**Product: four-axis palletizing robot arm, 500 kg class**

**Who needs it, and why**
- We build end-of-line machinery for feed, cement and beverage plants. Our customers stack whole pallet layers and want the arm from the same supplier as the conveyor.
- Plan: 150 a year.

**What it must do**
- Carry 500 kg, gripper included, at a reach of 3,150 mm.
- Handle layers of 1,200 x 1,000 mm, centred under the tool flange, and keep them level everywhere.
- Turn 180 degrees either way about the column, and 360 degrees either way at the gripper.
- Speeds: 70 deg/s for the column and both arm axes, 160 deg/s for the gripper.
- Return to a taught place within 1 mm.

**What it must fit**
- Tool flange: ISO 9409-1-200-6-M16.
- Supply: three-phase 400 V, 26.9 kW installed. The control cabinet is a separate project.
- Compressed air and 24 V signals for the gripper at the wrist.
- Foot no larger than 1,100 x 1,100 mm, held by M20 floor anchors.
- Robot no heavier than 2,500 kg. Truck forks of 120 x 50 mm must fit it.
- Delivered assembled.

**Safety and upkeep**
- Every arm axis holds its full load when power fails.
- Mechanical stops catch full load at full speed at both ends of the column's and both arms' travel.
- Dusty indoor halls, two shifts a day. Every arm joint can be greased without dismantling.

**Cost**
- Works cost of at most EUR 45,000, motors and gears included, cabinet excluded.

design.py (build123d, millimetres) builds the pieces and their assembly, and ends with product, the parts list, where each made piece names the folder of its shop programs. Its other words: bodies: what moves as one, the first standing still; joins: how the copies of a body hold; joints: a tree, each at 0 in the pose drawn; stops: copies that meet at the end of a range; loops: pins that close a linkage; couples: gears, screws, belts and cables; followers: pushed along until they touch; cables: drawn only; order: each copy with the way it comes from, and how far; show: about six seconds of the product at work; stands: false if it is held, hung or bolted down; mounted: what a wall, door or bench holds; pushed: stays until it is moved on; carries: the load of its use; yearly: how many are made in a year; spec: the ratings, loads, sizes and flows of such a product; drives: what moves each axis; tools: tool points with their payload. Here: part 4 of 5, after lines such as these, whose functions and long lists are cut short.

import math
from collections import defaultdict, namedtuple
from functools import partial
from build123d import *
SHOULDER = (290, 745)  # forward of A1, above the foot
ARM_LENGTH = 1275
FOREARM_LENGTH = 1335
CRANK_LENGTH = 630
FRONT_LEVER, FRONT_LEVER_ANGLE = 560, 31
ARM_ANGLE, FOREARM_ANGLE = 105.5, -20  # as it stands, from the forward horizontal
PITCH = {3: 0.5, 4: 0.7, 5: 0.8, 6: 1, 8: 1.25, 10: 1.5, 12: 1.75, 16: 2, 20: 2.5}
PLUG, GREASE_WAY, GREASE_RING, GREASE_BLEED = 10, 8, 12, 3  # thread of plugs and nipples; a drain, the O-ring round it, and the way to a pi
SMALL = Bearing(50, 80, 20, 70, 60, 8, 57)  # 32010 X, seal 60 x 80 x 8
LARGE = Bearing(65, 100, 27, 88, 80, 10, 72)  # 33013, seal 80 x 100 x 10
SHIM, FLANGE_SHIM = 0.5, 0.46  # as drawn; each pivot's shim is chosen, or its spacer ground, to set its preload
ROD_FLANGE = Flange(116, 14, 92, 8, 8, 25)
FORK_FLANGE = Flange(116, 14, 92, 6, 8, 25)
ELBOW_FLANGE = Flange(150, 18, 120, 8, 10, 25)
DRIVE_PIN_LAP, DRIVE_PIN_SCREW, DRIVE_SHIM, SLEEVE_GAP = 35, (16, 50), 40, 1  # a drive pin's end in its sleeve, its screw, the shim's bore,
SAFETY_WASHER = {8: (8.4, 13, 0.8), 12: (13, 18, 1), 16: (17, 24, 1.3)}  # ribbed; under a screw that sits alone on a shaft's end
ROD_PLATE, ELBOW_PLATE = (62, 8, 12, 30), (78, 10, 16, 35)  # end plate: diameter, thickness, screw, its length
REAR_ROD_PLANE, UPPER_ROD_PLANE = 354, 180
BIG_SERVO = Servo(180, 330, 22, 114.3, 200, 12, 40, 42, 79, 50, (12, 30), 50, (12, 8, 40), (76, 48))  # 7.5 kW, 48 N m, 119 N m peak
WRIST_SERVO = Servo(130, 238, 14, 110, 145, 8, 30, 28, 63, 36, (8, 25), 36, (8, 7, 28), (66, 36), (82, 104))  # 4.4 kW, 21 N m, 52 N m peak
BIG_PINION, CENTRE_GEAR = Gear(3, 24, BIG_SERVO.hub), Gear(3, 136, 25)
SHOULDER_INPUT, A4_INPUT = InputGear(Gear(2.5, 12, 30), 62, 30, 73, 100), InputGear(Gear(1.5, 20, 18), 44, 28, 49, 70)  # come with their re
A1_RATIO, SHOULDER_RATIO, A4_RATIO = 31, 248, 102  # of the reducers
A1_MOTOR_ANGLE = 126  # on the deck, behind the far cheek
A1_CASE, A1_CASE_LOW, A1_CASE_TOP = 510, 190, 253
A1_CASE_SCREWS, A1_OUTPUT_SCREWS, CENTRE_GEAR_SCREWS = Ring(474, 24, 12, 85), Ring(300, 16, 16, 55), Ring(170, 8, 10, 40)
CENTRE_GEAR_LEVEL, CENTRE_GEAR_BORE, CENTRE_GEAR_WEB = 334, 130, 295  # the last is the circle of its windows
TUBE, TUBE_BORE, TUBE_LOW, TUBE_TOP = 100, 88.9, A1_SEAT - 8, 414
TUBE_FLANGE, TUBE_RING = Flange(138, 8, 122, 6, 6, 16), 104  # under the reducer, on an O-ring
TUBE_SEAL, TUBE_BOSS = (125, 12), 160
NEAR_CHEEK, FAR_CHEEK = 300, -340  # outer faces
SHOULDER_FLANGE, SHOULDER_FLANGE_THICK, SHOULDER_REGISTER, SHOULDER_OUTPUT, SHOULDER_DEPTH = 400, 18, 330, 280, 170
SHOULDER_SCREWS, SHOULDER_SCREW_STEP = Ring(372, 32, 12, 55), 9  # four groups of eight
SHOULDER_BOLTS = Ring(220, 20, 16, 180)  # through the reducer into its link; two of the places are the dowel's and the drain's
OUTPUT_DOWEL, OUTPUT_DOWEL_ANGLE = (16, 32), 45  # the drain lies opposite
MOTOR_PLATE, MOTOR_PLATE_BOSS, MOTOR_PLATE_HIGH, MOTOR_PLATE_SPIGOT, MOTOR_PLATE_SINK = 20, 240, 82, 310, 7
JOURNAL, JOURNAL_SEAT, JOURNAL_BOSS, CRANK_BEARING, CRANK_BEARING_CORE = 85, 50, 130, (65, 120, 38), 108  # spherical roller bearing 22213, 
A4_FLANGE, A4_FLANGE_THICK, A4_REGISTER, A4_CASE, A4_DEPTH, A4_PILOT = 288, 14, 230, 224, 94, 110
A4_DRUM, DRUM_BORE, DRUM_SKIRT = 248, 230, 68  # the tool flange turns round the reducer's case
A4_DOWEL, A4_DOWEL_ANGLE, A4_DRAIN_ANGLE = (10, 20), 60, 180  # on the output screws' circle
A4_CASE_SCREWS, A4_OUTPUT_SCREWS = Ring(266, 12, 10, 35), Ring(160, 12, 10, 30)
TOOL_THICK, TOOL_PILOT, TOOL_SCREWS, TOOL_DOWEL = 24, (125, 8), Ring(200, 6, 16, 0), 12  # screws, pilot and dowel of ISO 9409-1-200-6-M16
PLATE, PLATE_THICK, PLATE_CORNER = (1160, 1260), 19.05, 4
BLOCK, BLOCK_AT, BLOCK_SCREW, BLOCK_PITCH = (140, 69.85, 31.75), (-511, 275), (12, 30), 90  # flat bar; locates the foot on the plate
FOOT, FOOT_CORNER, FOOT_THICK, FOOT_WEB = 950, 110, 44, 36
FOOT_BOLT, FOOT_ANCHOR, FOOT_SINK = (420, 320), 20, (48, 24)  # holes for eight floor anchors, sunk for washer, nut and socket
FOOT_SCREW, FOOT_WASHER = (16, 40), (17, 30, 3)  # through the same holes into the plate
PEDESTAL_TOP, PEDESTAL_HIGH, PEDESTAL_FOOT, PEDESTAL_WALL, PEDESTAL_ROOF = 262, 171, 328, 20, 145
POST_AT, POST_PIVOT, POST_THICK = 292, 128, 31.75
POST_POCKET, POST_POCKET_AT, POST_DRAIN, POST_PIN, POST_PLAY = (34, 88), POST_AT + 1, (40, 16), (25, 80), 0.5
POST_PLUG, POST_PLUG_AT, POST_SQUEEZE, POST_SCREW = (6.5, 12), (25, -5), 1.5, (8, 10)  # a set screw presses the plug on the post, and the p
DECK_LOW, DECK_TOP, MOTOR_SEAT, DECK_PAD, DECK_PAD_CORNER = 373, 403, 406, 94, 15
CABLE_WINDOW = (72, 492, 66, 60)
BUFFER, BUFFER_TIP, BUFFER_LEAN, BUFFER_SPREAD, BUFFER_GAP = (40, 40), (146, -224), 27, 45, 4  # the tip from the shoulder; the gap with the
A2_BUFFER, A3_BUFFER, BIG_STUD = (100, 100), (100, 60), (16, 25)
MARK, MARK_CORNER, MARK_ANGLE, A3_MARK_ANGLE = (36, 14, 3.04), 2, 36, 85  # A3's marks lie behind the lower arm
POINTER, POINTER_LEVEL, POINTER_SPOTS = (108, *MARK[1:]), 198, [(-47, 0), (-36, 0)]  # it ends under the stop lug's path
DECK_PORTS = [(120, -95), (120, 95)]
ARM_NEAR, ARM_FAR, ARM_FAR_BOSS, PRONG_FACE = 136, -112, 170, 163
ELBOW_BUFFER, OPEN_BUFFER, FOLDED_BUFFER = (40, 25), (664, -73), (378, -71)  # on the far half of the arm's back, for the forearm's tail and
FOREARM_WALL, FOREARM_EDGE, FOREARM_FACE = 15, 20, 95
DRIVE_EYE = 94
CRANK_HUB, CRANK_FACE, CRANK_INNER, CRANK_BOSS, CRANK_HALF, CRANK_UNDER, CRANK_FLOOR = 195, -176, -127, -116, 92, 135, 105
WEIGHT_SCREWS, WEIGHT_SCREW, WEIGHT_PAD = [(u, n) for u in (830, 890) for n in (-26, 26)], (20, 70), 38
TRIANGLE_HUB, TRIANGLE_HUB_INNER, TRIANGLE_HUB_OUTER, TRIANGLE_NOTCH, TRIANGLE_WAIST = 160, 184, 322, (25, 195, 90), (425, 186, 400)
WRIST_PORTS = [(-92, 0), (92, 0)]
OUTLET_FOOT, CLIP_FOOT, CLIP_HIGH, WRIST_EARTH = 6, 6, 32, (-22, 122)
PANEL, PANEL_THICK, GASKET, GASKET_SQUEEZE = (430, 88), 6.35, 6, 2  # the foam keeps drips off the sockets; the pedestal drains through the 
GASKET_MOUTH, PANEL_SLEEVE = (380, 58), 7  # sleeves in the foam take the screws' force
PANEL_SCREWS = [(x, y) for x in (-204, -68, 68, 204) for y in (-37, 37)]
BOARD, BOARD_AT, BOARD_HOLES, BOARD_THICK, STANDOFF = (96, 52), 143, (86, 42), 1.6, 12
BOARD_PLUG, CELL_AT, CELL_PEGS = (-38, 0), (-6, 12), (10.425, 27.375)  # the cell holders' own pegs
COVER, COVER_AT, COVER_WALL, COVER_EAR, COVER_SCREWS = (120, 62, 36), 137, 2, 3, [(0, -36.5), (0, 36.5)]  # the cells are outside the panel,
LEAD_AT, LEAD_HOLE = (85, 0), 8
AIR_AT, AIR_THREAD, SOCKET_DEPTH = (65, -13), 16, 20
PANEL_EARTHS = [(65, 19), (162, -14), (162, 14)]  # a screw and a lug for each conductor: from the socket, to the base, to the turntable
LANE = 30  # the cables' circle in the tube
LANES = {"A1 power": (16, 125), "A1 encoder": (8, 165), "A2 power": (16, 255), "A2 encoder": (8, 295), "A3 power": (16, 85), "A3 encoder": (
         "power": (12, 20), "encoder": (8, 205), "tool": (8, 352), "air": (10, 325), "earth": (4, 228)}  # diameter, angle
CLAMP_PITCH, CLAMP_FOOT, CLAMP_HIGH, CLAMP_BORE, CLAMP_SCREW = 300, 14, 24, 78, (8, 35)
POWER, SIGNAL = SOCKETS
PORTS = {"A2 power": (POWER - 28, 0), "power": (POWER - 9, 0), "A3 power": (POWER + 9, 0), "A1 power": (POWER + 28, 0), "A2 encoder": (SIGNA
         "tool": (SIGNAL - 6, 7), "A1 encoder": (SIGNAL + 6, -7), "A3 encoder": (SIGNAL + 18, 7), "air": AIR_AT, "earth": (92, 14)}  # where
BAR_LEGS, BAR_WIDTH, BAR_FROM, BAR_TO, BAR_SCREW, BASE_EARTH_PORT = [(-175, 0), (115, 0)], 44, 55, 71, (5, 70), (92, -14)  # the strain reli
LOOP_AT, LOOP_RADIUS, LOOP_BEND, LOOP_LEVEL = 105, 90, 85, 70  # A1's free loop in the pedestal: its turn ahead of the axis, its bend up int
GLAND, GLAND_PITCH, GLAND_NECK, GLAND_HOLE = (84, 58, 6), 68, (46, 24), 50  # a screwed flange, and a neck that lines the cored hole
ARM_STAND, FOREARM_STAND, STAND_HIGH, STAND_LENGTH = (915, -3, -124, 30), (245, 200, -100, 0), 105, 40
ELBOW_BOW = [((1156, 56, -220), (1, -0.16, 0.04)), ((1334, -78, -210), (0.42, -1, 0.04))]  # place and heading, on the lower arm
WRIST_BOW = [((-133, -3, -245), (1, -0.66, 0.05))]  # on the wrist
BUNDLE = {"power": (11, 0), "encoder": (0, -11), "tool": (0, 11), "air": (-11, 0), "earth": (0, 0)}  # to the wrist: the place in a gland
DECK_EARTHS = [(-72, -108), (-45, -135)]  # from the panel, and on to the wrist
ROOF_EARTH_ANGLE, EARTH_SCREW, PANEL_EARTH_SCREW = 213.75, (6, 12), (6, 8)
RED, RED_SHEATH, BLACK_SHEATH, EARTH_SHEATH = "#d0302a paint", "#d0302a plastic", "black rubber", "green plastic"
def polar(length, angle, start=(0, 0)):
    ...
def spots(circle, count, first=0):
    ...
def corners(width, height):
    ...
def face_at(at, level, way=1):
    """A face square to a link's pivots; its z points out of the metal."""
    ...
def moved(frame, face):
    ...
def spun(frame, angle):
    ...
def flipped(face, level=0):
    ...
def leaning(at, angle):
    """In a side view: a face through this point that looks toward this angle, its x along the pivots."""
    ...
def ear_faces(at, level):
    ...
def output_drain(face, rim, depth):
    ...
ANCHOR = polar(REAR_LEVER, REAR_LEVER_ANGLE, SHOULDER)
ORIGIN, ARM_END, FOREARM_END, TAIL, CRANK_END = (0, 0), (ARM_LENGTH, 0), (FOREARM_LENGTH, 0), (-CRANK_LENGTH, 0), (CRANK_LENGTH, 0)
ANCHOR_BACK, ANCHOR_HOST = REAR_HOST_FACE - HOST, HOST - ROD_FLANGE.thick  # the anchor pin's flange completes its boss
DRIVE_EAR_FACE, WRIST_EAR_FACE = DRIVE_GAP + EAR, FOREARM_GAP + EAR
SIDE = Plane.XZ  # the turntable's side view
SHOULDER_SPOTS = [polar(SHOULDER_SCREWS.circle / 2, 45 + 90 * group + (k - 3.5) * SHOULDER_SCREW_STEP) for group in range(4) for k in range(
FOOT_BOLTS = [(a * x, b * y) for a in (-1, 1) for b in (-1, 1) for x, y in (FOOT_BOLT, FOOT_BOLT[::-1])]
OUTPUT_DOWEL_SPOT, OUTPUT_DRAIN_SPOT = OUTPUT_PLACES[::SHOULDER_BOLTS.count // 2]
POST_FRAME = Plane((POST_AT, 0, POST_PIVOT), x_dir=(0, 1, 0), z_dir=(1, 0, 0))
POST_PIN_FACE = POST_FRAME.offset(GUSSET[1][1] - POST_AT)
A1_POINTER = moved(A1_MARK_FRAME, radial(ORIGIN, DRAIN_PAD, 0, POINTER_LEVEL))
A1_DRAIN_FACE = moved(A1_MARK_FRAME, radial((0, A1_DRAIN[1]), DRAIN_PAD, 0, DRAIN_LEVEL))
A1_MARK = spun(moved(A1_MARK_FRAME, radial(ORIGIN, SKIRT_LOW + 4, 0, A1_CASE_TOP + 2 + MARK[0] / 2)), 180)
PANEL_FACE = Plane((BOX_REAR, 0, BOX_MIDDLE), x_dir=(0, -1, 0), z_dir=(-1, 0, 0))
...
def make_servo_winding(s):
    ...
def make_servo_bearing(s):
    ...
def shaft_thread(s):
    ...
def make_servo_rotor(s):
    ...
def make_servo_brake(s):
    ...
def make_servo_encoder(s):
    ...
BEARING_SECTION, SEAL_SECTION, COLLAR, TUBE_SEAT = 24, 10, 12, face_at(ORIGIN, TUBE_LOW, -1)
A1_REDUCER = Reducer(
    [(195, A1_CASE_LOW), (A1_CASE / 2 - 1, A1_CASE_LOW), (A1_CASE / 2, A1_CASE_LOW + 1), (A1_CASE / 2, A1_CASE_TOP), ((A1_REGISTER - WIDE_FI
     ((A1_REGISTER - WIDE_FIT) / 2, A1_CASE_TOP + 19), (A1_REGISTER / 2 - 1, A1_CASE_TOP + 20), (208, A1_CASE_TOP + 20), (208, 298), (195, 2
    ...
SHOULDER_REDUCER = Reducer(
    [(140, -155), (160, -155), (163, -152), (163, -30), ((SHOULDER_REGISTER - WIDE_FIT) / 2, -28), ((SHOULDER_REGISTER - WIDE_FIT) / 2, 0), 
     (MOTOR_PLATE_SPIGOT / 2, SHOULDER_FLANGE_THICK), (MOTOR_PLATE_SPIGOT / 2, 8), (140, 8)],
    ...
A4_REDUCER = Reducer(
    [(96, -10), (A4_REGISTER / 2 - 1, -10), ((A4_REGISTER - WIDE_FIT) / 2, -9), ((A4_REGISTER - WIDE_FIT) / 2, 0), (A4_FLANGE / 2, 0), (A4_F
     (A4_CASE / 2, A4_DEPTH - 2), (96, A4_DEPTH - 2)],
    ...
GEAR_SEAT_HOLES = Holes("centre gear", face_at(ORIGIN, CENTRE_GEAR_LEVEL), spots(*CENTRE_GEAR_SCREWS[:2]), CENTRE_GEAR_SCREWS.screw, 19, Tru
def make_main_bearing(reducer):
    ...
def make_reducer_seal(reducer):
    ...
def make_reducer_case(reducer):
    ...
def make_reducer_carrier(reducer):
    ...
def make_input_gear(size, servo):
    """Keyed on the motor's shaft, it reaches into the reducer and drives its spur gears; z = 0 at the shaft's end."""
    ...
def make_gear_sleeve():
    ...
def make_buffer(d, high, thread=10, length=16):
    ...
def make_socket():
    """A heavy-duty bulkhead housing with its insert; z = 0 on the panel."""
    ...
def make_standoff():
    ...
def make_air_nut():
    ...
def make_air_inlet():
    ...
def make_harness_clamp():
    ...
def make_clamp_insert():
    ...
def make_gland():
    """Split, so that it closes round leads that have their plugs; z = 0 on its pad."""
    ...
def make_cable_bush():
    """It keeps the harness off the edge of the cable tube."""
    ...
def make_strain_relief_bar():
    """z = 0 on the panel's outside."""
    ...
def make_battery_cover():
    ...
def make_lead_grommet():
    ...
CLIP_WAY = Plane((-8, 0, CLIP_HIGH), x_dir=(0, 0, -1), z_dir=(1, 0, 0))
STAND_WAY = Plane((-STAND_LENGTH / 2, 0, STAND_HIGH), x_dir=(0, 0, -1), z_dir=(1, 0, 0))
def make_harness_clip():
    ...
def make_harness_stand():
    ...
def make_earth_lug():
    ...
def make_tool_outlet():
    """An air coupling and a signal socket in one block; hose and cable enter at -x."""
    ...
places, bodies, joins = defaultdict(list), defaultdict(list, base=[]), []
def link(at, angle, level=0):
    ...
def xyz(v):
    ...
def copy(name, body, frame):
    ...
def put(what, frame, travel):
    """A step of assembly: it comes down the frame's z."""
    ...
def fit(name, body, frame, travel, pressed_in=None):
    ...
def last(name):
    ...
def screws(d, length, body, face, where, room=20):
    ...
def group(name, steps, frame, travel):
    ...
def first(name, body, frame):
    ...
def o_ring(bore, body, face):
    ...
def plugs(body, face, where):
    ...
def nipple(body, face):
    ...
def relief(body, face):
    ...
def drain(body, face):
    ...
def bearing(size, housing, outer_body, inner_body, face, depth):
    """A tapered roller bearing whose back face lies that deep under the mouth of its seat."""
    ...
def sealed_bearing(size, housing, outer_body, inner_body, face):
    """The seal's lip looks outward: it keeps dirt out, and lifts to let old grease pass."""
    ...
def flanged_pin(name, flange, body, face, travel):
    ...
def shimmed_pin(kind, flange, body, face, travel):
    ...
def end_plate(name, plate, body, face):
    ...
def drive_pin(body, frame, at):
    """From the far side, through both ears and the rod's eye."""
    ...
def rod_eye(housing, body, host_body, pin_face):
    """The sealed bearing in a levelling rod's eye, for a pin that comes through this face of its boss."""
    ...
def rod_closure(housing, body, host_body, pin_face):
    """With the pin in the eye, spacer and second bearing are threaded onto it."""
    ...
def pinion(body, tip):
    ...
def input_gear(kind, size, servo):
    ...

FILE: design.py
def motor(axis, kind, servo, gear, body, seat, turn, rotor_turn=0):
    """A servo with its keyed gear, built on the bench and screwed to its seat."""
    case, rotor, rotor_body = spun(seat, turn), spun(seat, rotor_turn), f"{axis} rotor"
    unit = [copy(f"{kind} servo {part}", body, case) for part in ("housing", "winding", "brake", "encoder")]
    unit += [copy(f"{kind} servo bearing", body, case.offset(z)) for z in servo_bearing_levels(servo)] + [copy(f"{kind} servo rotor", rotor_body, rotor)]
    steps = [{"put": unit}, o_ring(motor_ring(servo), body, flipped(case)) | {"travel": servo.reach + 20}, fit(f"{kind} key", rotor_body, moved(rotor, key_place(servo)), 15, unit[-1]),
             *gear(rotor_body, flipped(rotor, -servo.reach))]
    motors[axis] = case
    return [*group(f"{axis} motor", steps, seat, 2 * servo.reach + 30), screws(servo.screw, servo.screw_length, body, seat.offset(servo.flange), spots(servo.circle, 4, 45))]


def reducer_unit(kind, reducer, case_body, carrier_body, frame, carrier_turn=0, *more):
    """As it comes from its maker, and the O-rings in its faces."""
    carrier = spun(frame, carrier_turn)
    parts = [copy(f"{kind} reducer case", case_body, frame), copy(f"{kind} reducer carrier", carrier_body, carrier), copy(f"{kind} reducer seal", case_body, frame.offset(reducer.seal)),
             *[copy(f"{kind} reducer bearing", case_body, frame.offset(z)) for z in reducer.bearings], *more]
    bore, face = reducer.rings[0]
    return [{"put": parts}, o_ring(bore, case_body, moved(frame, face)) | {"travel": SHOULDER_DEPTH + 20}, *[o_ring(d, carrier_body, moved(carrier, seat)) for d, seat in reducer.carrier_rings]]


def output_dowel(kind, size, body, mouth):
    return fit(f"{kind} dowel", body, mouth.offset(-size[1] / 2), size[1], last(f"{kind} reducer carrier"))


def shoulder_drive(axis, output_body, face, output_angle, motor_turn):
    plate, carrier = face.offset(SHOULDER_FLANGE_THICK), spun(face, output_angle)
    bolts, (bore, over) = SHOULDER_REDUCER.carrier_holes[0], SHOULDER_REDUCER.rings[1]
    ports, (top, bottom) = spun(plate, motor_turn).offset(MOTOR_PLATE), PLUG_SPOTS
    unit = reducer_unit("Shoulder", SHOULDER_REDUCER, "turntable", output_body, face, output_angle)
    unit.append(output_dowel("Shoulder", OUTPUT_DOWEL, output_body, moved(carrier, face_at(OUTPUT_DOWEL_SPOT, -SHOULDER_DEPTH, -1))))
    return [*group(f"{axis} reducer", unit, face, SHOULDER_DEPTH + 40),
            screws(*SHOULDER_BOLTS[2:], output_body, moved(carrier, bolts.face).offset(-bolts.head[1]), bolts.spots),
            o_ring(bore, "turntable", moved(face, over)), fit("Motor plate", "turntable", plate, 30),
            screws(*SHOULDER_SCREWS[2:], "turntable", plate.offset(MOTOR_PLATE - MOTOR_PLATE_SINK), SHOULDER_SPOTS), nipple("turntable", moved(ports, face_at(top, 0))), plugs("turntable", ports, [bottom]),
            *motor(axis, "Large", BIG_SERVO, input_gear("Shoulder", SHOULDER_INPUT, BIG_SERVO), "turntable", plate.offset(MOTOR_PLATE_HIGH), motor_turn)]


def zero_mark(body, face):
    return [fit("Zero mark", body, face, 15), screws(4, 8, body, face.offset(MARK[2]), MARK_SPOTS)]


def earth_point(body, face, screw="Earth screw"):
    return [fit("Earth lock washer", body, face, 10), fit("Earth lug", body, face.offset(0.7), 10), fit(screw, body, face.offset(1.7), 25)]


def gland(body, face):
    return [fit("Cable gland", body, face, GLAND_NECK[1] + 10), screws(5, 16, body, face.offset(GLAND[2]), GLAND_SPOTS)]


def fitting(name, body, face, foot=CLIP_FOOT, travel=25):
    return [fit(name, body, face, travel), screws(5, 16, body, face.offset(foot), FITTING_SPOTS)]


def toward(angle):
    """A frame whose z points that way in the side view."""
    return moved(SIDE, leaning(ORIGIN, angle))


ELBOW = polar(ARM_LENGTH, ARM_ANGLE, SHOULDER)
WRIST_PIVOT = polar(FOREARM_LENGTH, FOREARM_ANGLE, ELBOW)
UPRIGHT = Plane.XY.offset(PLATE_THICK)
ARM, CRANK, FOREARM, TRIANGLE, WRIST = link(SHOULDER, ARM_ANGLE), link(SHOULDER, CRANK_ANGLE), link(ELBOW, FOREARM_ANGLE), link(ELBOW, 0), link(WRIST_PIVOT, 0)
DRIVE_LINK = link(polar(CRANK_LENGTH, CRANK_ANGLE, SHOULDER), ARM_ANGLE)
REAR_LINK = link(ANCHOR, ARM_ANGLE, REAR_ROD_PLANE)
UPPER_LINK = link(polar(FRONT_LEVER, FRONT_LEVER_ANGLE, ELBOW), FOREARM_ANGLE, UPPER_ROD_PLANE)
DOWN, NEAR = flipped(UPRIGHT), link(ORIGIN, 0)
PANEL_SEAT = moved(UPRIGHT, PANEL_FACE)
PANEL_OUTSIDE = PANEL_SEAT.offset(GASKET - GASKET_SQUEEZE + PANEL_THICK)
BOARD_SEAT, COVER_SEAT = moved(PANEL_OUTSIDE, face_at((BOARD_AT, 0), STANDOFF - PANEL_THICK)), moved(PANEL_OUTSIDE, face_at((COVER_AT, 0), 0))
A4_FRAME, POST = moved(WRIST, A4_UNDER), moved(UPRIGHT, POST_FRAME)
TOOL_FRAME, PANEL_INSIDE, CLAMP_SEAT = A4_FRAME.offset(A4_DEPTH), flipped(PANEL_OUTSIDE, -PANEL_THICK), moved(UPRIGHT, DECK_CLAMP)
ANCHOR_SEAT, REAR_PIN, FRONT_PIN, TOP_PIN = moved(UPRIGHT, ANCHOR_FACE), moved(TRIANGLE, TRIANGLE_REAR_FACE), moved(TRIANGLE, TRIANGLE_FRONT_FACE), moved(WRIST, WRIST_TOP_FACE)
GEAR_TURN = A1_MOTOR_ANGLE + 180 / CENTRE_GEAR.teeth  # a gap faces the pinion
SOCKET_LUG, BASE_LUG, RISER_LUG = PANEL_LUGS = [spun(moved(PANEL_OUTSIDE, face_at(at, -PANEL_THICK, -1)), 180) for at in PANEL_EARTHS]
TURNTABLE_LUG, WRIST_LUG = DECK_LUGS = [spun(moved(UPRIGHT, face_at(at, DECK_TOP)), 60) for at in DECK_EARTHS]
BASE_EARTH, HOUSING_EARTH, TUBE_FRAME = moved(UPRIGHT, ROOF_EARTH), moved(WRIST, RING_EARTH), moved(UPRIGHT, TUBE_SEAT)
motors = {}

order = [first("Shipping plate", "base", Plane.XY)]

# The base, the A1 reducer and the turntable are joined upside down, then set on the plate
panel_steps = [
    first("Connector panel", "base", PANEL_OUTSIDE.offset(-PANEL_THICK)),
    put([copy("Standoff", "base", moved(PANEL_OUTSIDE, face_at(spot, -PANEL_THICK))) for spot in STANDOFF_SPOTS], PANEL_INSIDE, 25),
    fit("Lead grommet", "base", moved(PANEL_OUTSIDE, face_at(LEAD_AT, 0)), 15, "Connector panel-1"),
    put([copy(name, "base", moved(PANEL_OUTSIDE, face_at((x, 0), 0))) for name, x in (("Signal socket", SIGNAL), ("Power socket", POWER))], PANEL_OUTSIDE, 40),
    screws(4, 10, "base", PANEL_OUTSIDE.offset(5), PANEL_CUTS[1].spots),
    fit("Air inlet", "base", moved(PANEL_OUTSIDE, face_at(AIR_AT, 0)), 35),
    fit("Air inlet nut", "base", moved(PANEL_OUTSIDE, face_at(AIR_AT, -PANEL_THICK, -1)), 30),
    *[step for lug in PANEL_LUGS for step in earth_point("base", lug, "Panel earth screw")],
    put(copy("Strain relief bar", "base", PANEL_OUTSIDE), PANEL_INSIDE, 30),
    screws(*BAR_SCREW, "base", flipped(PANEL_OUTSIDE, -BAR_TO), BAR_LEGS),
    fit("Battery board", "base", BOARD_SEAT, 20),
    screws(3, 8, "base", BOARD_SEAT.offset(BOARD_THICK), corners(*BOARD_HOLES)),
    fit("Battery cover", "base", COVER_SEAT, COVER[2]),
    screws(4, 8, "base", COVER_SEAT.offset(COVER_EAR), COVER_SCREWS)]
joins += [[f"Standoff-{k + 1}", "Connector panel-1", "press"] for k in range(len(STANDOFF_SPOTS))]
FRICTION_SEAT = moved(POST, face_at(POST_PLUG_AT, POST_THICK / 2 - POST_SQUEEZE))
base_steps = [
    first("Base", "base", UPRIGHT),
    put(copy("Index post", "post", POST), UPRIGHT, 170),
    fit("Post pin", "base", moved(UPRIGHT, POST_PIN_FACE).offset(-POST_PIN[1]), POST_PIN[1] + 15, "Base-1"),
    fit("Friction plug", "base", FRICTION_SEAT, 40),
    fit("Friction screw", "base", FRICTION_SEAT.offset(POST_PLUG[1] + POST_SCREW[1]), 30),
    drain("base", moved(UPRIGHT, A1_DRAIN_FACE)),
    *earth_point("base", BASE_EARTH),
    fit("Panel gasket", "base", PANEL_SEAT.offset(-GASKET_SQUEEZE / 2), 20),
    put([copy("Panel sleeve", "base", moved(PANEL_SEAT, face_at(spot, 0))) for spot in PANEL_SCREWS], PANEL_SEAT, 20),
    *group("panel", panel_steps, PANEL_SEAT, 100),
    screws(5, 20, "base", PANEL_OUTSIDE, PANEL_SCREWS)]
a1_steps = [
    *reducer_unit("A1", A1_REDUCER, "turntable", "base", UPRIGHT, 0, copy("A1 reducer shaft", "A1 gear", spun(UPRIGHT, GEAR_TURN))),
    fit("Cable tube", "base", TUBE_FRAME, TUBE_LENGTH + 20),
    screws(TUBE_FLANGE.screw, TUBE_FLANGE.length, "base", TUBE_FRAME.offset(TUBE_FLANGE.thick), TUBE_HOLES.spots),
    fit("Cable bush", "base", TUBE_FRAME.offset(TUBE_FLANGE.thick), 25, "Cable tube-1"),
    fit("Centre gear", "A1 gear", spun(UPRIGHT, GEAR_TURN).offset(CENTRE_GEAR_LEVEL), 100),
    screws(*CENTRE_GEAR_SCREWS[2:], "A1 gear", spun(UPRIGHT, GEAR_TURN).offset(CENTRE_GEAR_LEVEL + CENTRE_GEAR.width), GEAR_SEAT_HOLES.spots)]
order += group("column", [
    first("Turntable", "turntable", UPRIGHT),
    *group("A1 reducer", a1_steps, DOWN, 200),
    screws(*A1_CASE_SCREWS[2:], "turntable", flipped(UPRIGHT, A1_CASE_LOW), A1_REDUCER.case_holes.spots),
    *group("base", base_steps, DOWN, 140),
    screws(*A1_OUTPUT_SCREWS[2:], "base", flipped(UPRIGHT, PEDESTAL_ROOF), A1_REDUCER.carrier_holes[0].spots)], UPRIGHT, 100)
tube_seal, FOOT_SEAT, POINTER_SEAT = copy("Tube seal", "turntable", flipped(UPRIGHT, MOTOR_SEAT)), UPRIGHT.offset(FOOT_THICK - FOOT_SINK[1]), moved(UPRIGHT, A1_POINTER)
joins.append([tube_seal, "Turntable-1", "press"])
order += [
    put([copy("Foot washer", "base", moved(FOOT_SEAT, face_at(spot, 0))) for spot in FOOT_BOLTS], UPRIGHT, 40),
    screws(*FOOT_SCREW, "base", FOOT_SEAT.offset(FOOT_WASHER[2]), FOOT_BOLTS, 40),
    put([copy("Locating block", "base", spun(moved(UPRIGHT, face_at(at, 0)), 90)) for at in BLOCK_PLACES], UPRIGHT, 60),
    screws(*BLOCK_SCREW, "base", UPRIGHT.offset(BLOCK[2] - BLOCK_CUTS[0].head[1]), PLATE_CUTS[1].spots),
    put(tube_seal, UPRIGHT, 40),
    plugs("turntable", UPRIGHT.offset(DECK_TOP), DECK_PORTS),
    fit("Harness clamp", "turntable", CLAMP_SEAT, 30),
    screws(*CLAMP_SCREW, "turntable", CLAMP_SEAT.offset(CLAMP_FOOT + 6), CLAMP_SPOTS),
    fit("Clamp insert", "turntable", CLAMP_SEAT.offset(CLAMP_FOOT), 20, "Harness clamp-1"),
    *[step for lug in DECK_LUGS for step in earth_point("turntable", lug)],
    *motor("A1", "Large", BIG_SERVO, pinion, "turntable", moved(UPRIGHT, A1_MOTOR_FACE), -90, A1_MOTOR_ANGLE + 180),
    put([copy("Buffer", "turntable", moved(UPRIGHT, moved(BUFFER_FACE, face_at(spot, 0)))) for spot in BUFFER_SPOTS], BUFFER_FACE, 30),
    fit("A2 buffer", "turntable", moved(UPRIGHT, A2_STOP_FACE), 35),
    fit("A3 buffer", "turntable", moved(UPRIGHT, A3_STOP_FACE), 35),
    *[step for face in (A1_MARK, CHEEK_MARK, FAR_CHEEK_MARK) for step in zero_mark("turntable", moved(UPRIGHT, face))],
    fit("Zero pointer", "base", POINTER_SEAT, 15),
    screws(4, 8, "base", POINTER_SEAT.offset(POINTER[2]), POINTER_SPOTS),
    *flanged_pin("Anchor pin", ROD_FLANGE, "turntable", ANCHOR_SEAT, 60)]

# Lower arm and crank, joined on their bearing, go between the cheeks; the reducers follow from outside
crank_rings = [copy("Crank bearing outer ring", "lower arm", ARM.offset(ARM_FAR)), copy("Crank bearing inner ring", "crank", ARM.offset(ARM_FAR))]
joins.append([crank_rings[0], "Lower arm-1", "press"])
crank_steps = [first("Crank", "crank", CRANK), fit("Crank journal", "crank", CRANK.offset(CRANK_BOSS), 60, "Crank-1"), drain("crank", moved(CRANK, output_drain(*CRANK_OUTPUT)))]
order += group("arm", [
    first("Lower arm", "lower arm", ARM),
    *gland("lower arm", moved(ARM, ARM_GLAND_FACE)),
    *fitting("Harness stand", "lower arm", moved(ARM, ARM_STAND_FACE)),
    *[step for face in ARM_CLIP_FACES for step in fitting("Harness clip", "lower arm", moved(ARM, face), travel=280)],
    fit("Elbow buffer", "lower arm", moved(ARM, OPEN_BUFFER_FACE), 30),
    fit("Buffer", "lower arm", moved(ARM, FOLDED_BUFFER_FACE), 30),
    drain("lower arm", moved(ARM, output_drain(*ARM_OUTPUT))),
    nipple("lower arm", moved(ARM, CRANK_NIPPLE)),
    put(crank_rings, flipped(ARM), CRANK_BEARING[2] + 10),
    *group("crank", crank_steps, flipped(ARM), 60)], UPRIGHT, 600)
order += shoulder_drive("A2", "lower arm", moved(UPRIGHT, CHEEK_FACES[0]), ARM_ANGLE, 0)
order += shoulder_drive("A3", "crank", moved(UPRIGHT, CHEEK_FACES[1]), -CRANK_ANGLE, 180)
order += zero_mark("lower arm", moved(ARM, ARM_MARK)) + zero_mark("crank", moved(CRANK, CRANK_MARK))
TONGUE = moved(CRANK, TONGUE_FACE)
order += [put(copy("Counterweight", "crank", CRANK), flipped(TONGUE), 180), screws(*WEIGHT_SCREW, "crank", TONGUE.offset(-21), WEIGHT_SCREWS, 120)]

# Forearm and drive rod
order += group("forearm", [
    first("Forearm", "forearm", FOREARM),
    *[step for face in (ENTRY_FACE, EXIT_FACE) for step in gland("forearm", moved(FOREARM, face))],
    *fitting("Harness stand", "forearm", moved(FOREARM, FOREARM_STAND_FACE)),
    *[nipple("forearm", moved(FOREARM, face)) for face in (ELBOW_NIPPLE, WRIST_NIPPLE)],
    *[step for at, size, body in ((ORIGIN, LARGE, "lower arm"), (FOREARM_END, SMALL, "wrist")) for face in ear_faces(at, FOREARM_FACE)
      for step in sealed_bearing(size, "Forearm-1", "forearm", body, moved(FOREARM, face))]], toward(ARM_ANGLE), 300)
TRIANGLE_AXLE = moved(ARM, PRONG_FACES[0])
order += flanged_pin("Triangle pin", ELBOW_FLANGE, "lower arm", TRIANGLE_AXLE, 120) + shimmed_pin("Elbow", ELBOW_FLANGE, "lower arm", moved(ARM, PRONG_FACES[1]), 120)
order += group("drive rod", [
    first("Drive rod", "drive rod", DRIVE_LINK),
    *[nipple("drive rod", moved(DRIVE_LINK, face)) for face in DRIVE_NIPPLES],
    *[step for at, body in ((ORIGIN, "crank"), (ARM_END, "forearm")) for face in ear_faces(at, DRIVE_EYE / 2)
      for step in sealed_bearing(SMALL, "Drive rod-1", "drive rod", body, moved(DRIVE_LINK, face))]], toward(135), 400)
order += drive_pin("crank", CRANK, CRANK_END) + drive_pin("forearm", FOREARM, TAIL)

# Triangle and rear levelling rod
HUB_INNER, HUB_OUTER, BETWEEN = flipped(TRIANGLE, TRIANGLE_HUB_INNER), TRIANGLE.offset(TRIANGLE_HUB_OUTER), TRIANGLE_AXLE.offset(TRIANGLE_SHANK + LARGE.width)
order += group("triangle", [
    first("Triangle", "triangle", TRIANGLE),
    nipple("triangle", moved(TRIANGLE, TRIANGLE_NIPPLE)),
    relief("triangle", moved(TRIANGLE, TRIANGLE_RELIEF)),
    *sealed_bearing(LARGE, "Triangle-1", "triangle", "lower arm", HUB_INNER),
    *flanged_pin("Rod pin", ROD_FLANGE, "triangle", REAR_PIN, 130)], NEAR, 160)
order += [
    fit("Triangle spacer", "lower arm", BETWEEN, 110),
    bearing(LARGE, "Triangle-1", "triangle", "lower arm", HUB_OUTER, TRIANGLE_HUB_OUTER - PRONG_FACE - TRIANGLE_SHANK - TRIANGLE_STACK),
    *end_plate("Elbow end plate", ELBOW_PLATE, "lower arm", TRIANGLE_AXLE.offset(TRIANGLE_SHANK + TRIANGLE_STACK)),
    fit("Elbow cap", "triangle", HUB_OUTER, 20, "Triangle-1")]
rear_pins = (("turntable", flipped(ANCHOR_SEAT, -ANCHOR_HOST)), ("triangle", REAR_PIN))
order += group("rear rod", [first("Rear rod", "rear rod", REAR_LINK), *[nipple("rear rod", moved(REAR_LINK, face)) for face in rod_nipples(*REAR_EYES)],
                            *[relief("rear rod", moved(REAR_LINK, face)) for face in rod_reliefs(*REAR_EYES)],
                            *[step for pin in rear_pins for step in rod_eye("Rear rod-1", "rear rod", *pin)]], NEAR, 80)
order += [step for pin in rear_pins for step in rod_closure("Rear rod-1", "rear rod", *pin)]

# The wrist is built on the bench; the upper levelling rod closes the last loop
a4_steps = [*reducer_unit("A4", A4_REDUCER, "wrist", "flange", A4_FRAME), output_dowel("A4", A4_DOWEL, "flange", moved(TOOL_FRAME, face_at(A4_DOWEL_SPOT, 0)))]
order += group("wrist", [
    first("Wrist housing", "wrist", WRIST),
    *group("A4 reducer", a4_steps, A4_FRAME, 60),
    screws(*A4_CASE_SCREWS[2:], "wrist", A4_FRAME.offset(A4_FLANGE_THICK), A4_REDUCER.case_holes.spots),
    fit("Tool flange", "flange", TOOL_FRAME, DRUM_SKIRT + 20),
    screws(*A4_OUTPUT_SCREWS[2:], "flange", TOOL_FRAME.offset(TOOL_THICK - TOOL_FLANGE_CUTS[0].head[1]), A4_OUTPUT_SPOTS),
    drain("flange", moved(TOOL_FRAME, A4_DRAIN_FACE)),
    *zero_mark("flange", moved(TOOL_FRAME, DRUM_MARK)),
    plugs("wrist", moved(WRIST, A4_TOP.offset(-4)), WRIST_PORTS),
    *earth_point("wrist", HOUSING_EARTH),
    *motor("A4", "Wrist", WRIST_SERVO, input_gear("A4", A4_INPUT, WRIST_SERVO), "wrist", moved(WRIST, A4_TOP), 180),
    *fitting("Tool outlet", "wrist", moved(WRIST, OUTLET_FACE), OUTLET_FOOT),
    *fitting("Harness clip", "wrist", moved(WRIST, CLIP_FACE)),
    *zero_mark("wrist", moved(WRIST, WRIST_MARK))], toward(FOREARM_ANGLE), 200)
for face in ear_faces(ORIGIN, WRIST_EAR_FACE)[::-1]:
    order += shimmed_pin("Fork", FORK_FLANGE, "wrist", moved(WRIST, face), 90)
order.append(fit("Wrist cap", "wrist", WRIST.offset(WRIST_EAR_FACE), 25, last("Fork pin")))
upper_pins = (("triangle", FRONT_PIN), ("wrist", TOP_PIN))
order += group("upper rod", [first("Upper rod", "upper rod", UPPER_LINK), *[nipple("upper rod", moved(UPPER_LINK, face)) for face in rod_nipples(*UPPER_EYES)],
                             *[relief("upper rod", moved(UPPER_LINK, face)) for face in rod_reliefs(*UPPER_EYES)],
                             *[step for pin in upper_pins for step in rod_eye("Upper rod-1", "upper rod", *pin)]], UPRIGHT, 200)
for body, face in upper_pins:
    order += flanged_pin("Rod pin", ROD_FLANGE, body, face, 130) + rod_closure("Upper rod-1", "upper rod", body, face)


def copies(name, piece):
    return [at * piece for at in places[name]]


if __name__ == "__main__":
    assembly = Compound(children=[
        *copies("Shipping plate", make_shipping_plate()),  # Shipping plate
        *copies("Locating block", make_locating_block()),  # Locating block
        *copies("Base", make_base()),  # Base
        *copies("Index post", make_index_post()),  # Index post
        *copies("Panel gasket", make_panel_gasket()),  # Panel gasket
        *copies("Connector panel", make_connector_panel()),  # Connector panel
        *copies("Battery board", make_battery_board()),  # Battery board
        *copies("Cable tube", make_cable_tube()),  # Cable tube
        *copies("Centre gear", make_centre_gear()),  # Centre gear
        *copies("Turntable", make_turntable()),  # Turntable
        *copies("Zero mark", make_zero_mark()),  # Zero mark
        *copies("Zero pointer", make_zero_pointer()),  # Zero pointer
        *copies("Motor plate", make_motor_plate()),  # Motor plate
        *copies("Large pinion", make_pinion()),  # Large pinion
        *copies("Large pinion washer", make_pinion_washer()),  # Large pinion washer
        *copies("Lower arm", make_lower_arm()),  # Lower arm
        *copies("Crank", make_crank()),  # Crank
        *copies("Crank journal", make_crank_journal()),  # Crank journal
        *copies("Counterweight", make_counterweight()),  # Counterweight
        *copies("Drive rod", make_drive_rod()),  # Drive rod
        *copies("Forearm", make_forearm()),  # Forearm
        *copies("Triangle", make_triangle()),  # Triangle
        *copies("Rear rod", make_rear_rod()),  # Rear rod
        *copies("Upper rod", make_upper_rod()),  # Upper rod
        *copies("Wrist housing", make_wrist()),  # Wrist housing
        *copies("Tool flange", make_tool_flange()),  # Tool flange
        *copies("Rod pin", make_rod_pin()),  # Rod pin
        *copies("Anchor pin", make_anchor_pin()),  # Anchor pin
        *copies("Fork pin", make_fork_pin()),  # Fork pin
        *copies("Drive pin", make_drive_pin()),  # Drive pin
        *copies("Drive sleeve", make_drive_sleeve()),  # Drive sleeve
        *copies("Elbow pin", make_elbow_pin()),  # Elbow pin
        *copies("Triangle pin", make_triangle_pin()),  # Triangle pin
        *copies("Rod spacer", make_rod_spacer()),  # Rod spacer
        *copies("Triangle spacer", make_triangle_spacer()),  # Triangle spacer
        *copies("Fork shim", make_fork_shim()),  # Fork shim
        *copies("Elbow shim", make_elbow_shim()),  # Elbow shim
        *copies("Rod end plate", make_rod_end_plate()),  # Rod end plate
        *copies("Elbow end plate", make_elbow_end_plate()),  # Elbow end plate
        *copies("Rod cap", make_rod_cap()),  # Rod cap
        *copies("Elbow cap", make_elbow_cap()),  # Elbow cap
        *copies("Wrist cap", make_wrist_cap()),  # Wrist cap
        *copies("A1 reducer case", make_reducer_case(A1_REDUCER)),  # A1 reducer case
        *copies("A1 reducer carrier", make_reducer_carrier(A1_REDUCER)),  # A1 reducer carrier
        *copies("A1 reducer shaft", make_gear_sleeve()),  # A1 reducer shaft
        *copies("A1 reducer bearing", make_main_bearing(A1_REDUCER)),  # A1 reducer bearing
        *copies("A1 reducer seal", make_reducer_seal(A1_REDUCER)),  # A1 reducer seal
        *copies("Shoulder reducer case", make_reducer_case(SHOULDER_REDUCER)),  # Shoulder reducer case
        *copies("Shoulder reducer carrier", make_reducer_carrier(SHOULDER_REDUCER)),  # Shoulder reducer carrier
        *copies("Shoulder reducer shaft", make_input_gear(SHOULDER_INPUT, BIG_SERVO)),  # Shoulder reducer shaft
        *copies("Shoulder reducer bearing", make_main_bearing(SHOULDER_REDUCER)),  # Shoulder reducer bearing
        *copies("Shoulder reducer seal", make_reducer_seal(SHOULDER_REDUCER)),  # Shoulder reducer seal
        *copies("A4 reducer case", make_reducer_case(A4_REDUCER)),  # A4 reducer case
        *copies("A4 reducer carrier", make_reducer_carrier(A4_REDUCER)),  # A4 reducer carrier
        *copies("A4 reducer shaft", make_input_gear(A4_INPUT, WRIST_SERVO)),  # A4 reducer shaft
        *copies("A4 reducer bearing", make_main_bearing(A4_REDUCER)),  # A4 reducer bearing
        *copies("A4 reducer seal", make_reducer_seal(A4_REDUCER)),  # A4 reducer seal
        *copies("Large servo housing", make_servo_housing(BIG_SERVO)),  # Large servo housing
        *copies("Large servo winding", make_servo_winding(BIG_SERVO)),  # Large servo winding
        *copies("Large servo rotor", make_servo_rotor(BIG_SERVO)),  # Large servo rotor
        *copies("Large servo bearing", make_servo_bearing(BIG_SERVO)),  # Large servo bearing
        *copies("Large servo brake", make_servo_brake(BIG_SERVO)),  # Large servo brake
        *copies("Large servo encoder", make_servo_encoder(BIG_SERVO)),  # Large servo encoder
        *copies("Large key", make_key(BIG_SERVO)),  # Large key
        *copies("Wrist servo housing", make_servo_housing(WRIST_SERVO)),  # Wrist servo housing
        *copies("Wrist servo winding", make_servo_winding(WRIST_SERVO)),  # Wrist servo winding
        *copies("Wrist servo rotor", make_servo_rotor(WRIST_SERVO)),  # Wrist servo rotor
        *copies("Wrist servo bearing", make_servo_bearing(WRIST_SERVO)),  # Wrist servo bearing
        *copies("Wrist servo brake", make_servo_brake(WRIST_SERVO)),  # Wrist servo brake
        *copies("Wrist servo encoder", make_servo_encoder(WRIST_SERVO)),  # Wrist servo encoder
        *copies("Wrist key", make_key(WRIST_SERVO)),  # Wrist key
        *copies("Shoulder dowel", make_dowel(*OUTPUT_DOWEL)),  # Shoulder dowel
        *copies("A4 dowel", make_dowel(*A4_DOWEL)),  # A4 dowel
        *copies("Post pin", make_dowel(*POST_PIN)),  # Post pin
        *copies("Friction plug", make_dowel(*POST_PLUG)),  # Friction plug
        *copies("Friction screw", make_set_screw(*POST_SCREW, 4)),  # Friction screw
        *copies("Small bearing cup", make_cup(SMALL)),  # Small bearing cup
        *copies("Small bearing cone", make_cone(SMALL)),  # Small bearing cone
        *copies("Large bearing cup", make_cup(LARGE)),  # Large bearing cup
        *copies("Large bearing cone", make_cone(LARGE)),  # Large bearing cone
        *copies("Crank bearing outer ring", make_roller_ring(inner=False)),  # Crank bearing outer ring
        *copies("Crank bearing inner ring", make_roller_ring(inner=True)),  # Crank bearing inner ring
        *copies("Drive shim", make_washer(DRIVE_SHIM + 0.1, SMALL.bore - 0.2, SHIM)),  # Drive shim
        *copies("Small lip seal", make_lip_seal(SMALL.land, SMALL.outer, SMALL.seal)),  # Small lip seal
        *copies("Large lip seal", make_lip_seal(LARGE.land, LARGE.outer, LARGE.seal)),  # Large lip seal
        *copies("Tube seal", make_lip_seal(TUBE, *TUBE_SEAL)),  # Tube seal
        *copies("O ring 440", make_o_ring(440)),  # O ring 440
        *copies("O ring 340", make_o_ring(340)),  # O ring 340
        *copies("O ring 250", make_o_ring(250)),  # O ring 250
        *copies("O ring 238", make_o_ring(238)),  # O ring 238
        *copies("O ring 188", make_o_ring(188)),  # O ring 188
        *copies("O ring 118", make_o_ring(118)),  # O ring 118
        *copies("O ring 114", make_o_ring(114)),  # O ring 114
        *copies("O ring 104", make_o_ring(104)),  # O ring 104
        *copies("O ring 12", make_o_ring(GREASE_RING)),  # O ring 12
        *copies("Grease plug", make_plug()),  # Grease plug
        *copies("Drain plug", make_set_screw(PLUG, 6, 5)),  # Drain plug
        *copies("Grease nipple", make_nipple()),  # Grease nipple
        *copies("Relief valve", make_relief_valve()),  # Relief valve
        *copies("Buffer", make_buffer(*BUFFER)),  # Buffer
        *copies("Elbow buffer", make_buffer(*ELBOW_BUFFER)),  # Elbow buffer
        *copies("A2 buffer", make_buffer(*A2_BUFFER, *BIG_STUD)),  # A2 buffer
        *copies("A3 buffer", make_buffer(*A3_BUFFER, *BIG_STUD)),  # A3 buffer
        *copies("Power socket", make_socket()),  # Power socket
        *copies("Signal socket", make_socket()),  # Signal socket
        *copies("Standoff", make_standoff()),  # Standoff
        *copies("Battery cover", make_battery_cover()),  # Battery cover
        *copies("Lead grommet", make_lead_grommet()),  # Lead grommet
        *copies("Strain relief bar", make_strain_relief_bar()),  # Strain relief bar
        *copies("Air inlet", make_air_inlet()),  # Air inlet
        *copies("Air inlet nut", make_air_nut()),  # Air inlet nut
        *copies("Tool outlet", make_tool_outlet()),  # Tool outlet
        *copies("Harness clamp", make_harness_clamp()),  # Harness clamp
        *copies("Clamp insert", make_clamp_insert()),  # Clamp insert
        *copies("Cable bush", make_cable_bush()),  # Cable bush
        *copies("Cable gland", make_gland()),  # Cable gland
        *copies("Harness stand", make_harness_stand()),  # Harness stand
        *copies("Harness clip", make_harness_clip()),  # Harness clip
        *copies("Earth lock washer", make_washer(6.4, 11, 0.7)),  # Earth lock washer
        *copies("Earth lug", make_earth_lug()),  # Earth lug
        *copies("Earth screw", make_screw(*EARTH_SCREW)),  # Earth screw
        *copies("Panel earth screw", make_screw(*PANEL_EARTH_SCREW)),  # Panel earth screw
        *copies("Panel sleeve", make_washer(5.2, PANEL_SLEEVE, GASKET - GASKET_SQUEEZE)),  # Panel sleeve
        *copies("Foot washer", make_washer(*FOOT_WASHER)),  # Foot washer
        *copies("Safety washer 8", make_washer(*SAFETY_WASHER[8])),  # Safety washer 8
        *copies("Safety washer 12", make_washer(*SAFETY_WASHER[12])),  # Safety washer 12
        *copies("Safety washer 16", make_washer(*SAFETY_WASHER[16])),  # Safety washer 16
        *copies("Screw M3x8", make_screw(3, 8)),  # Screw M3x8
        *copies("Screw M4x8", make_screw(4, 8)),  # Screw M4x8
        *copies("Screw M4x10", make_screw(4, 10)),  # Screw M4x10
        *copies("Screw M5x16", make_screw(5, 16)),  # Screw M5x16
        *copies("Screw M5x20", make_screw(5, 20)),  # Screw M5x20
        *copies("Screw M5x70", make_screw(5, 70)),  # Screw M5x70
        *copies("Screw M6x16", make_screw(6, 16)),  # Screw M6x16
        *copies("Screw M8x25", make_screw(8, 25)),  # Screw M8x25
        *copies("Screw M8x30", make_screw(8, 30)),  # Screw M8x30
        *copies("Screw M8x35", make_screw(8, 35)),  # Screw M8x35
        *copies("Screw M8x70", make_screw(8, 70)),  # Screw M8x70
        *copies("Screw M10x25", make_screw(10, 25)),  # Screw M10x25
        *copies("Screw M10x30", make_screw(10, 30)),  # Screw M10x30
        *copies("Screw M10x35", make_screw(10, 35)),  # Screw M10x35
        *copies("Screw M10x40", make_screw(10, 40)),  # Screw M10x40
        *copies("Screw M12x30", make_screw(12, 30)),  # Screw M12x30
        *copies("Screw M12x40", make_screw(12, 40)),  # Screw M12x40
        *copies("Screw M12x55", make_screw(12, 55)),  # Screw M12x55
        *copies("Screw M12x85", make_screw(12, 85)),  # Screw M12x85
        *copies("Screw M12x100", make_screw(12, 100)),  # Screw M12x100
        *copies("Screw M16x35", make_screw(16, 35)),  # Screw M16x35
        *copies("Screw M16x40", make_screw(16, 40)),  # Screw M16x40
        *copies("Screw M16x50", make_screw(16, 50)),  # Screw M16x50
        *copies("Screw M16x55", make_screw(16, 55)),  # Screw M16x55
        *copies("Screw M16x180", make_screw(16, 180)),  # Screw M16x180
        *copies("Screw M20x70", make_screw(20, 70)),  # Screw M20x70
    ])


# ======== Cables
def way(body, frame, point, direction):
    """A point of a cable and its heading there, both given in this frame."""
    return [body, xyz(frame.from_local_coords(point)), xyz((frame.from_local_coords(direction) - frame.origin).normalized())]


def into(body, plug):
    return way(body, plug, (0, 0, 0), (0, 0, -1))


def from_panel(x, y):
    return [way("base", PANEL_OUTSIDE, (x, y, -SOCKET_DEPTH), (0, 0, -1))]


def deck(*points):
    return [way("turntable", UPRIGHT, *point) for point in points]


def from_lug(lug, x, y):
    return [at_lug("base", lug, 1), way("base", PANEL_OUTSIDE, (x, y, -BAR_FROM), (0, 0, -1))]


def in_bar(x, y):
    return way("base", PANEL_OUTSIDE, (x, y, -BAR_TO), (0, 0, -1))


def riser(name, finish, *onward, start=from_panel):
    """From the strain relief bar in a free loop round the pedestal, and up its own lane of the tube to the clamp on the deck.
    Nothing grips it on the 1 to 1.25 m between the two, so that A1's half turn twists it by 180 degrees a metre at most."""
    d, angle = LANES[name]
    x, y = polar(LANE, angle)
    level, r = LOOP_LEVEL + x, LOOP_RADIUS - y
    turn = [((-60, y + 2 * r, level), (1, 0, 0)), ((LOOP_AT, y + 2 * r, level), (1, 0, 0)), ((LOOP_AT + r, y + r, level), (0, -1, 0)),
            *[((u, y, level), (-1, 0, 0)) for u in (LOOP_AT, LOOP_BEND)], ((x, y, LOOP_LEVEL + LOOP_BEND), (0, 0, 1))]
    return cable(d, finish, *start(*PORTS[name]), in_bar(*PORTS[name]), *[way("base", UPRIGHT, *point) for point in turn], *deck(((x, y, DECK_TOP + CLAMP_HIGH), (0, 0, 1))), *onward)


def to_shoulder(axis, face_level, power):
    """Across the deck, out through a cheek's small window and along the underside of the motor."""
    side, motor = -math.copysign(1, face_level), motors[axis]
    x, z = (CABLE_WINDOW[0] - 8, CABLE_WINDOW[1] + 6) if power else (CABLE_WINDOW[0] + 10, CABLE_WINDOW[1] - 8)
    outside = [((side * 110, -195, -22), (-side, 0.6, 0.25))] if power else [((side * 95, -205, -26), (-side, 0.6, 0.25)), ((-side * 32, -112, 140), (0, 0, 1)), ((-side * 8, -112, 305), (side * 0.15, 0, 1))]
    return [*deck(((x - 35, side * 105, z), (0.3, side, 0)), ((x, -face_level - side * 10, z), (0, side, 0))),
            *[way("turntable", motor, *point) for point in outside], into("turntable", moved(motor, (power_plug if power else encoder_plug)(BIG_SERVO)))]


def to_wrist(name):
    """In a free bow past the shoulder's axis to two clips in the lower arm; out through a gland, over the elbow between two stands and in again;
    down the forearm, out through a third gland, and past the wrist's pivot to its clip. It slides nowhere."""
    a, b = BUNDLE[name]
    held = lambda body, frame, face, length: [way(body, moved(frame, face), (a, b, end), (0, 0, 1)) for end in (0, length)]
    through = lambda body, frame, face, out: [way(body, moved(frame, face), (a, out * b, end), (0, 0, out)) for end in (-GLAND_NECK[1], GLAND[2])[::out]]

    def along(body, frame, point, heading, across=(a, b)):
        left = Vector(0, 0, 1).cross(Vector(heading)).normalized()
        return way(body, frame, Vector(point) + left * across[0] + Vector(heading).normalized().cross(left) * across[1], heading)

    bow = lambda body, frame, points: [along(body, frame, *point, (-b, a)) for point in points]
    return [along("turntable", NEAR, (110, 495, 0), (1, 0.25, 0)), along("turntable", NEAR, (SHOULDER[0] - 45, 600, 0), (0.35, 1, 0)), along("lower arm", ARM, (110, -85, 0), (1, 0, 0)),
            *[point for face in ARM_CLIP_FACES for point in held("lower arm", ARM, moved(face, CLIP_WAY), 16)], *through("lower arm", ARM, ARM_GLAND_FACE, 1),
            *held("lower arm", ARM, moved(ARM_STAND_FACE, STAND_WAY), STAND_LENGTH), *bow("lower arm", ARM, ELBOW_BOW), *held("forearm", FOREARM, moved(FOREARM_STAND_FACE, STAND_WAY), STAND_LENGTH),
            *through("forearm", FOREARM, ENTRY_FACE, -1), *bow("forearm", FOREARM, [((u, v, 20), (1, -0.23, 0)) for u, v in ((465, 154), (995, 33))]), *through("forearm", FOREARM, EXIT_FACE, 1),
            *bow("wrist", WRIST, WRIST_BOW), *held("wrist", WRIST, moved(CLIP_FACE, CLIP_WAY), 16)]


def wrist(*points):
    return [way("wrist", WRIST, *point) for point in points]


def cable(d, finish, *through):
    return {"d": d, "finish": finish, "through": list(through)}


def at_lug(body, frame, heading):
    return way(body, frame, (20, 0, 4), (heading, 0, 0))


OUTLET = moved(WRIST, OUTLET_FACE)
CABLES = [
    riser("A1 power", RED_SHEATH, *deck(((-42, 56, 476), (-0.57, 0.82, 0.2)), ((-200, 88, 416), (-1, 0, -0.1)), ((-271, 145, 440), (0, 1, 0.6))),
          into("turntable", moved(motors["A1"], power_plug(BIG_SERVO)))),
    riser("A1 encoder", RED_SHEATH, *deck(((-70, 35, 462), (-1, 0.6, 0)), ((-205, 70, 410), (-1, 0.1, 0)), ((-294, 150, 415), (0, 1, 0.15)), ((-280, 232, 520), (0, 0, 1)), ((-262, 205, 700), (0.2, -0.2, 1))),
          into("turntable", moved(motors["A1"], encoder_plug(BIG_SERVO)))),
    riser("A2 power", RED_SHEATH, *to_shoulder("A2", NEAR_CHEEK, power=True)),
    riser("A2 encoder", RED_SHEATH, *to_shoulder("A2", NEAR_CHEEK, power=False)),
    riser("A3 power", RED_SHEATH, *to_shoulder("A3", FAR_CHEEK, power=True)),
    riser("A3 encoder", RED_SHEATH, *to_shoulder("A3", FAR_CHEEK, power=False)),
    riser("power", BLACK_SHEATH, *to_wrist("power"), *wrist(((170, -8, -166), (1, 0.45, 0.25)), ((228, 10, -126), (1, 0.25, 0.8))),
          into("wrist", moved(motors["A4"], power_plug(WRIST_SERVO)))),
    riser("encoder", BLACK_SHEATH, *to_wrist("encoder"), *wrist(((200, 30, -164), (1, 1, 0.4)), ((270, 150, -118), (0, 1, 0))),
          into("wrist", moved(motors["A4"], encoder_plug(WRIST_SERVO)))),
    riser("tool", BLACK_SHEATH, *to_wrist("tool"), way("wrist", OUTLET, (-21, -9, 15), (1, 0, 0))),
    riser("air", BLACK_SHEATH, *to_wrist("air"), way("wrist", OUTLET, (-22, 9, 15), (1, 0, 0))),
    cable(4, EARTH_SHEATH, *from_panel(POWER + 36, 12), way("base", PANEL_OUTSIDE, (-55, 22, -44), (1, 0, 0)), at_lug("base", SOCKET_LUG, -1)),
    cable(4, EARTH_SHEATH, *from_lug(BASE_LUG, *BASE_EARTH_PORT), in_bar(*BASE_EARTH_PORT), way("base", UPRIGHT, (-205, -100, 122), (1, -0.45, 0.4)), at_lug("base", BASE_EARTH, -1)),
    riser("earth", EARTH_SHEATH, *deck(((-36, -48, 445), (-0.5, -0.85, 0))), at_lug("turntable", TURNTABLE_LUG, -1), start=partial(from_lug, RISER_LUG)),
    cable(4, EARTH_SHEATH, at_lug("turntable", WRIST_LUG, 1), *deck(((-12, -80, 445), (0.8, 0.7, 0.7))), *to_wrist("earth"), *wrist(((165, -20, -164), (1, 0.15, 0.6))), at_lug("wrist", HOUSING_EARTH, -1)),
    cable(3, BLACK_SHEATH, *from_panel(SIGNAL + 32, -2), way("base", PANEL_OUTSIDE, (57, 0, -46), (1, 0, 0)), way("base", PANEL_OUTSIDE, (*LEAD_AT, -16), (0, 0, 1)),
          *[way("base", BOARD_SEAT, (BOARD_PLUG[0] - back, 0, BOARD_THICK + up), heading) for back, up, heading in ((20, 0, (0, 0, 1)), (10, 10, (1, 0, 0)), (0, 0, (0, 0, -1)))]),
]


# ======== The product
def made(name, material, finish=RED):
    return {name: {"folder": name.lower().replace(" ", "_"), "material": material, "finish": finish}}


def bought(name, what, finish, grams, material="steel", **more):
    return {name: {"bought": what, "finish": finish, "material": material, "grams": grams, **more}}


def tapped(*patterns):
    return [{"male": False, "d": holes.d, "pitch": PITCH[holes.d], "from": xyz(holes.face.from_local_coords((*spot, 0))), "to": xyz(holes.face.from_local_coords((*spot, -holes.depth)))}
            for holes in patterns if holes.tapped for spot in holes.spots]


def stud(d, length, pitch=1.5):
    return [{"male": True, "d": d, "pitch": pitch, "from": [0, 0, 0], "to": [0, 0, -length]}]

def reducer_pieces(kind, what, grams, **threads):
    parts = (("case", RED), ("carrier", "steel"), ("shaft", "steel"), ("bearing", "chrome"), ("seal", "black rubber"))
    return {name: piece for (part, finish), g in zip(parts, grams)
            for name, piece in bought(f"{kind} reducer {part}", what, finish, g, "rubber NBR" if part == "seal" else "steel", **({"threads": tapped(*threads[part])} if part in threads else {})).items()}


def servo_pieces(kind, what, servo, grams):
    parts = (("housing", RED, "aluminium"), ("winding", "copper", "copper"), ("rotor", "steel", "steel"), ("bearing", "chrome", "steel"), ("brake", RED, "steel"), ("encoder", RED, "aluminium"))
    pieces = {name: piece for (part, finish, material), g in zip(parts, grams) for name, piece in bought(f"{kind} servo {part}", what, finish, g, material).items()}
    pieces[f"{kind} servo rotor"]["threads"] = tapped(shaft_thread(servo))
    return pieces


def hinge(name, on, moves, frame, at=ORIGIN, **more):
    return {"name": name, "type": "hinge", "on": on, "moves": moves, "at": xyz(frame.from_local_coords((*at, 0))), "axis": xyz(frame.z_dir), **more}


def loop(between, frame, at):
    return {"between": between, "at": xyz(frame.from_local_coords((*at, 0))), "axis": xyz(frame.z_dir)}


def geared(follows, drive, ratio, reducer, k=1):
    return {"follows": follows, "drive": drive, "ratio": ratio, "between": [f"{reducer} reducer shaft-{k}", f"{reducer} reducer carrier-{k}"], "unit": True}


def drive(joint, servo, k, rated, peak, speed):
    return {"joint": joint, "by": [f"{servo} servo winding-{k}", f"{servo} servo rotor-{k}"], "rated": rated, "peak": peak, "speed": speed, "brake": True}


def pose(seconds, a1, arm, forearm, a4):
    return {"move": {"A1": a1, "A2": arm - ARM_ANGLE, "A3": forearm - FOREARM_ANGLE, "A4": a4}, "seconds": seconds}


IRON, PIN_STEEL, ALUMINIUM = "ductile iron", "alloy steel 42CrMo4", "aluminium 6061-T6"
CRANK_BEARING_NAME = "sealed spherical roller bearing 22213 C4, 65 x 120 x 38, 216 kN static, with an open grease groove and holes in its outer ring"
HIDDEN_SCREWS = ("M3x8", "M4x8", "M4x10", "M5x16", "M5x20", "M5x70", "M6x16", "M8x30", "M8x35", "M8x70", "M10x30", "M10x40", "M12x30", "M12x100", "M16x35", "M16x55", "M16x180", "M20x70")
TOOL_POINT = xyz(TOOL_FRAME.offset(TOOL_THICK).origin)

product = {
    "name": "Four-axis palletizing robot, 500 kg",
    "yearly": 150,
    "pieces": {
        **made("Shipping plate", "mild steel S235"), **made("Locating block", "mild steel S235"), **made("Index post", "structural steel S355"),
        **made("Base", IRON), **made("Turntable", IRON), **made("Motor plate", IRON), **made("Lower arm", IRON), **made("Crank", IRON),
        **made("Drive rod", IRON), **made("Rear rod", IRON), **made("Upper rod", IRON), **made("Triangle", IRON),
        **made("Counterweight", "cast steel"),
        **made("Forearm", "aluminium A356"), **made("Wrist housing", "aluminium A356"),
        **made("Rod pin", PIN_STEEL), **made("Anchor pin", PIN_STEEL), **made("Fork pin", PIN_STEEL), **made("Elbow pin", PIN_STEEL), **made("Triangle pin", PIN_STEEL, "blackened steel"),
        **made("Drive pin", PIN_STEEL), **made("Drive sleeve", PIN_STEEL), **made("Crank journal", PIN_STEEL, "steel"), **made("Tool flange", "steel C45"), **made("Cable tube", "steel C45", "steel"),
        **made("Rod spacer", "steel C45", "steel"), **made("Triangle spacer", "steel C45", "steel"),
        **made("Fork shim", "stainless steel 304", "stainless steel"), **made("Elbow shim", "stainless steel 304", "stainless steel"),
        **made("Rod end plate", "steel C45", "steel"), **made("Elbow end plate", "steel C45", "steel"),
        **made("Large pinion washer", "steel C45", "steel"),
        **made("Rod cap", ALUMINIUM), **made("Elbow cap", ALUMINIUM), **made("Wrist cap", ALUMINIUM),
        **made("Large pinion", PIN_STEEL, "steel"), **made("Centre gear", PIN_STEEL, "steel"),
        **made("Zero mark", "stainless steel 304", "stainless steel"), **made("Zero pointer", "stainless steel 304", "stainless steel"), **made("Connector panel", "mild steel S235", "dark grey paint"),
        **made("Panel gasket", "foam", "black rubber"),  # closed-cell EPDM
        **made("Battery board", "FR4", "green plastic"),
        **reducer_pieces("A1", f"hollow cycloidal reducer size 500, {A1_RATIO}:1, 4900 N m, 12000 N m peak", (42000, 94000, 10000, 4000, 300), carrier=A1_REDUCER.carrier_holes, shaft=[GEAR_SEAT_HOLES]),
        **reducer_pieces("Shoulder", f"cycloidal reducer size 700, {SHOULDER_RATIO}:1, 7000 N m, 17500 N m peak", (28000, 67000, 1000, 2900, 200)),
        **reducer_pieces("A4", f"cycloidal reducer size 160, {A4_RATIO}:1, 1600 N m, 4000 N m peak", (8500, 18000, 450, 1800, 100), carrier=A4_REDUCER.carrier_holes),
        **servo_pieces("Large", "AC servo motor 400 V 7.5 kW, 48 N m at 1500 rpm, 3000 rpm at most, 24 V brake 73 N m, absolute encoder, PTC thermal protector", BIG_SERVO, (10000, 12000, 10500, 350, 7000, 600)),
        **servo_pieces("Wrist", "AC servo motor 400 V 4.4 kW, 21 N m at 2000 rpm, 3000 rpm at most, 24 V brake 25 N m, absolute encoder, PTC thermal protector", WRIST_SERVO, (4000, 4500, 4000, 250, 2800, 400)),
        **bought("Large key", "parallel key DIN 6885 A 12 x 8 x 40", "steel", 28), **bought("Wrist key", "parallel key DIN 6885 A 8 x 7 x 28", "steel", 12),
        **bought("Small bearing cup", "tapered roller bearing 32010 X, 50 x 80 x 20", "chrome", 130), **bought("Small bearing cone", "tapered roller bearing 32010 X, 50 x 80 x 20", "chrome", 240),
        **bought("Large bearing cup", "tapered roller bearing 33013, 65 x 100 x 27", "chrome", 270), **bought("Large bearing cone", "tapered roller bearing 33013, 65 x 100 x 27", "chrome", 490),
        **bought("Crank bearing outer ring", CRANK_BEARING_NAME, "chrome", 700), **bought("Crank bearing inner ring", CRANK_BEARING_NAME, "chrome", 900),
        "Shoulder dowel": {"bought": "ISO2338 {}x{}".format(*OUTPUT_DOWEL)}, "A4 dowel": {"bought": "ISO2338 {}x{}".format(*A4_DOWEL)},
        **bought("Post pin", "hardened dowel pin ISO 8735 {} m6 x {}, with a thread to draw it".format(*POST_PIN), RED, 295),
        **bought("Friction plug", "polyurethane plug {} x {}, 80 Shore A".format(*POST_PLUG), "#dcdad2 plastic", 0.5, "TPU"),
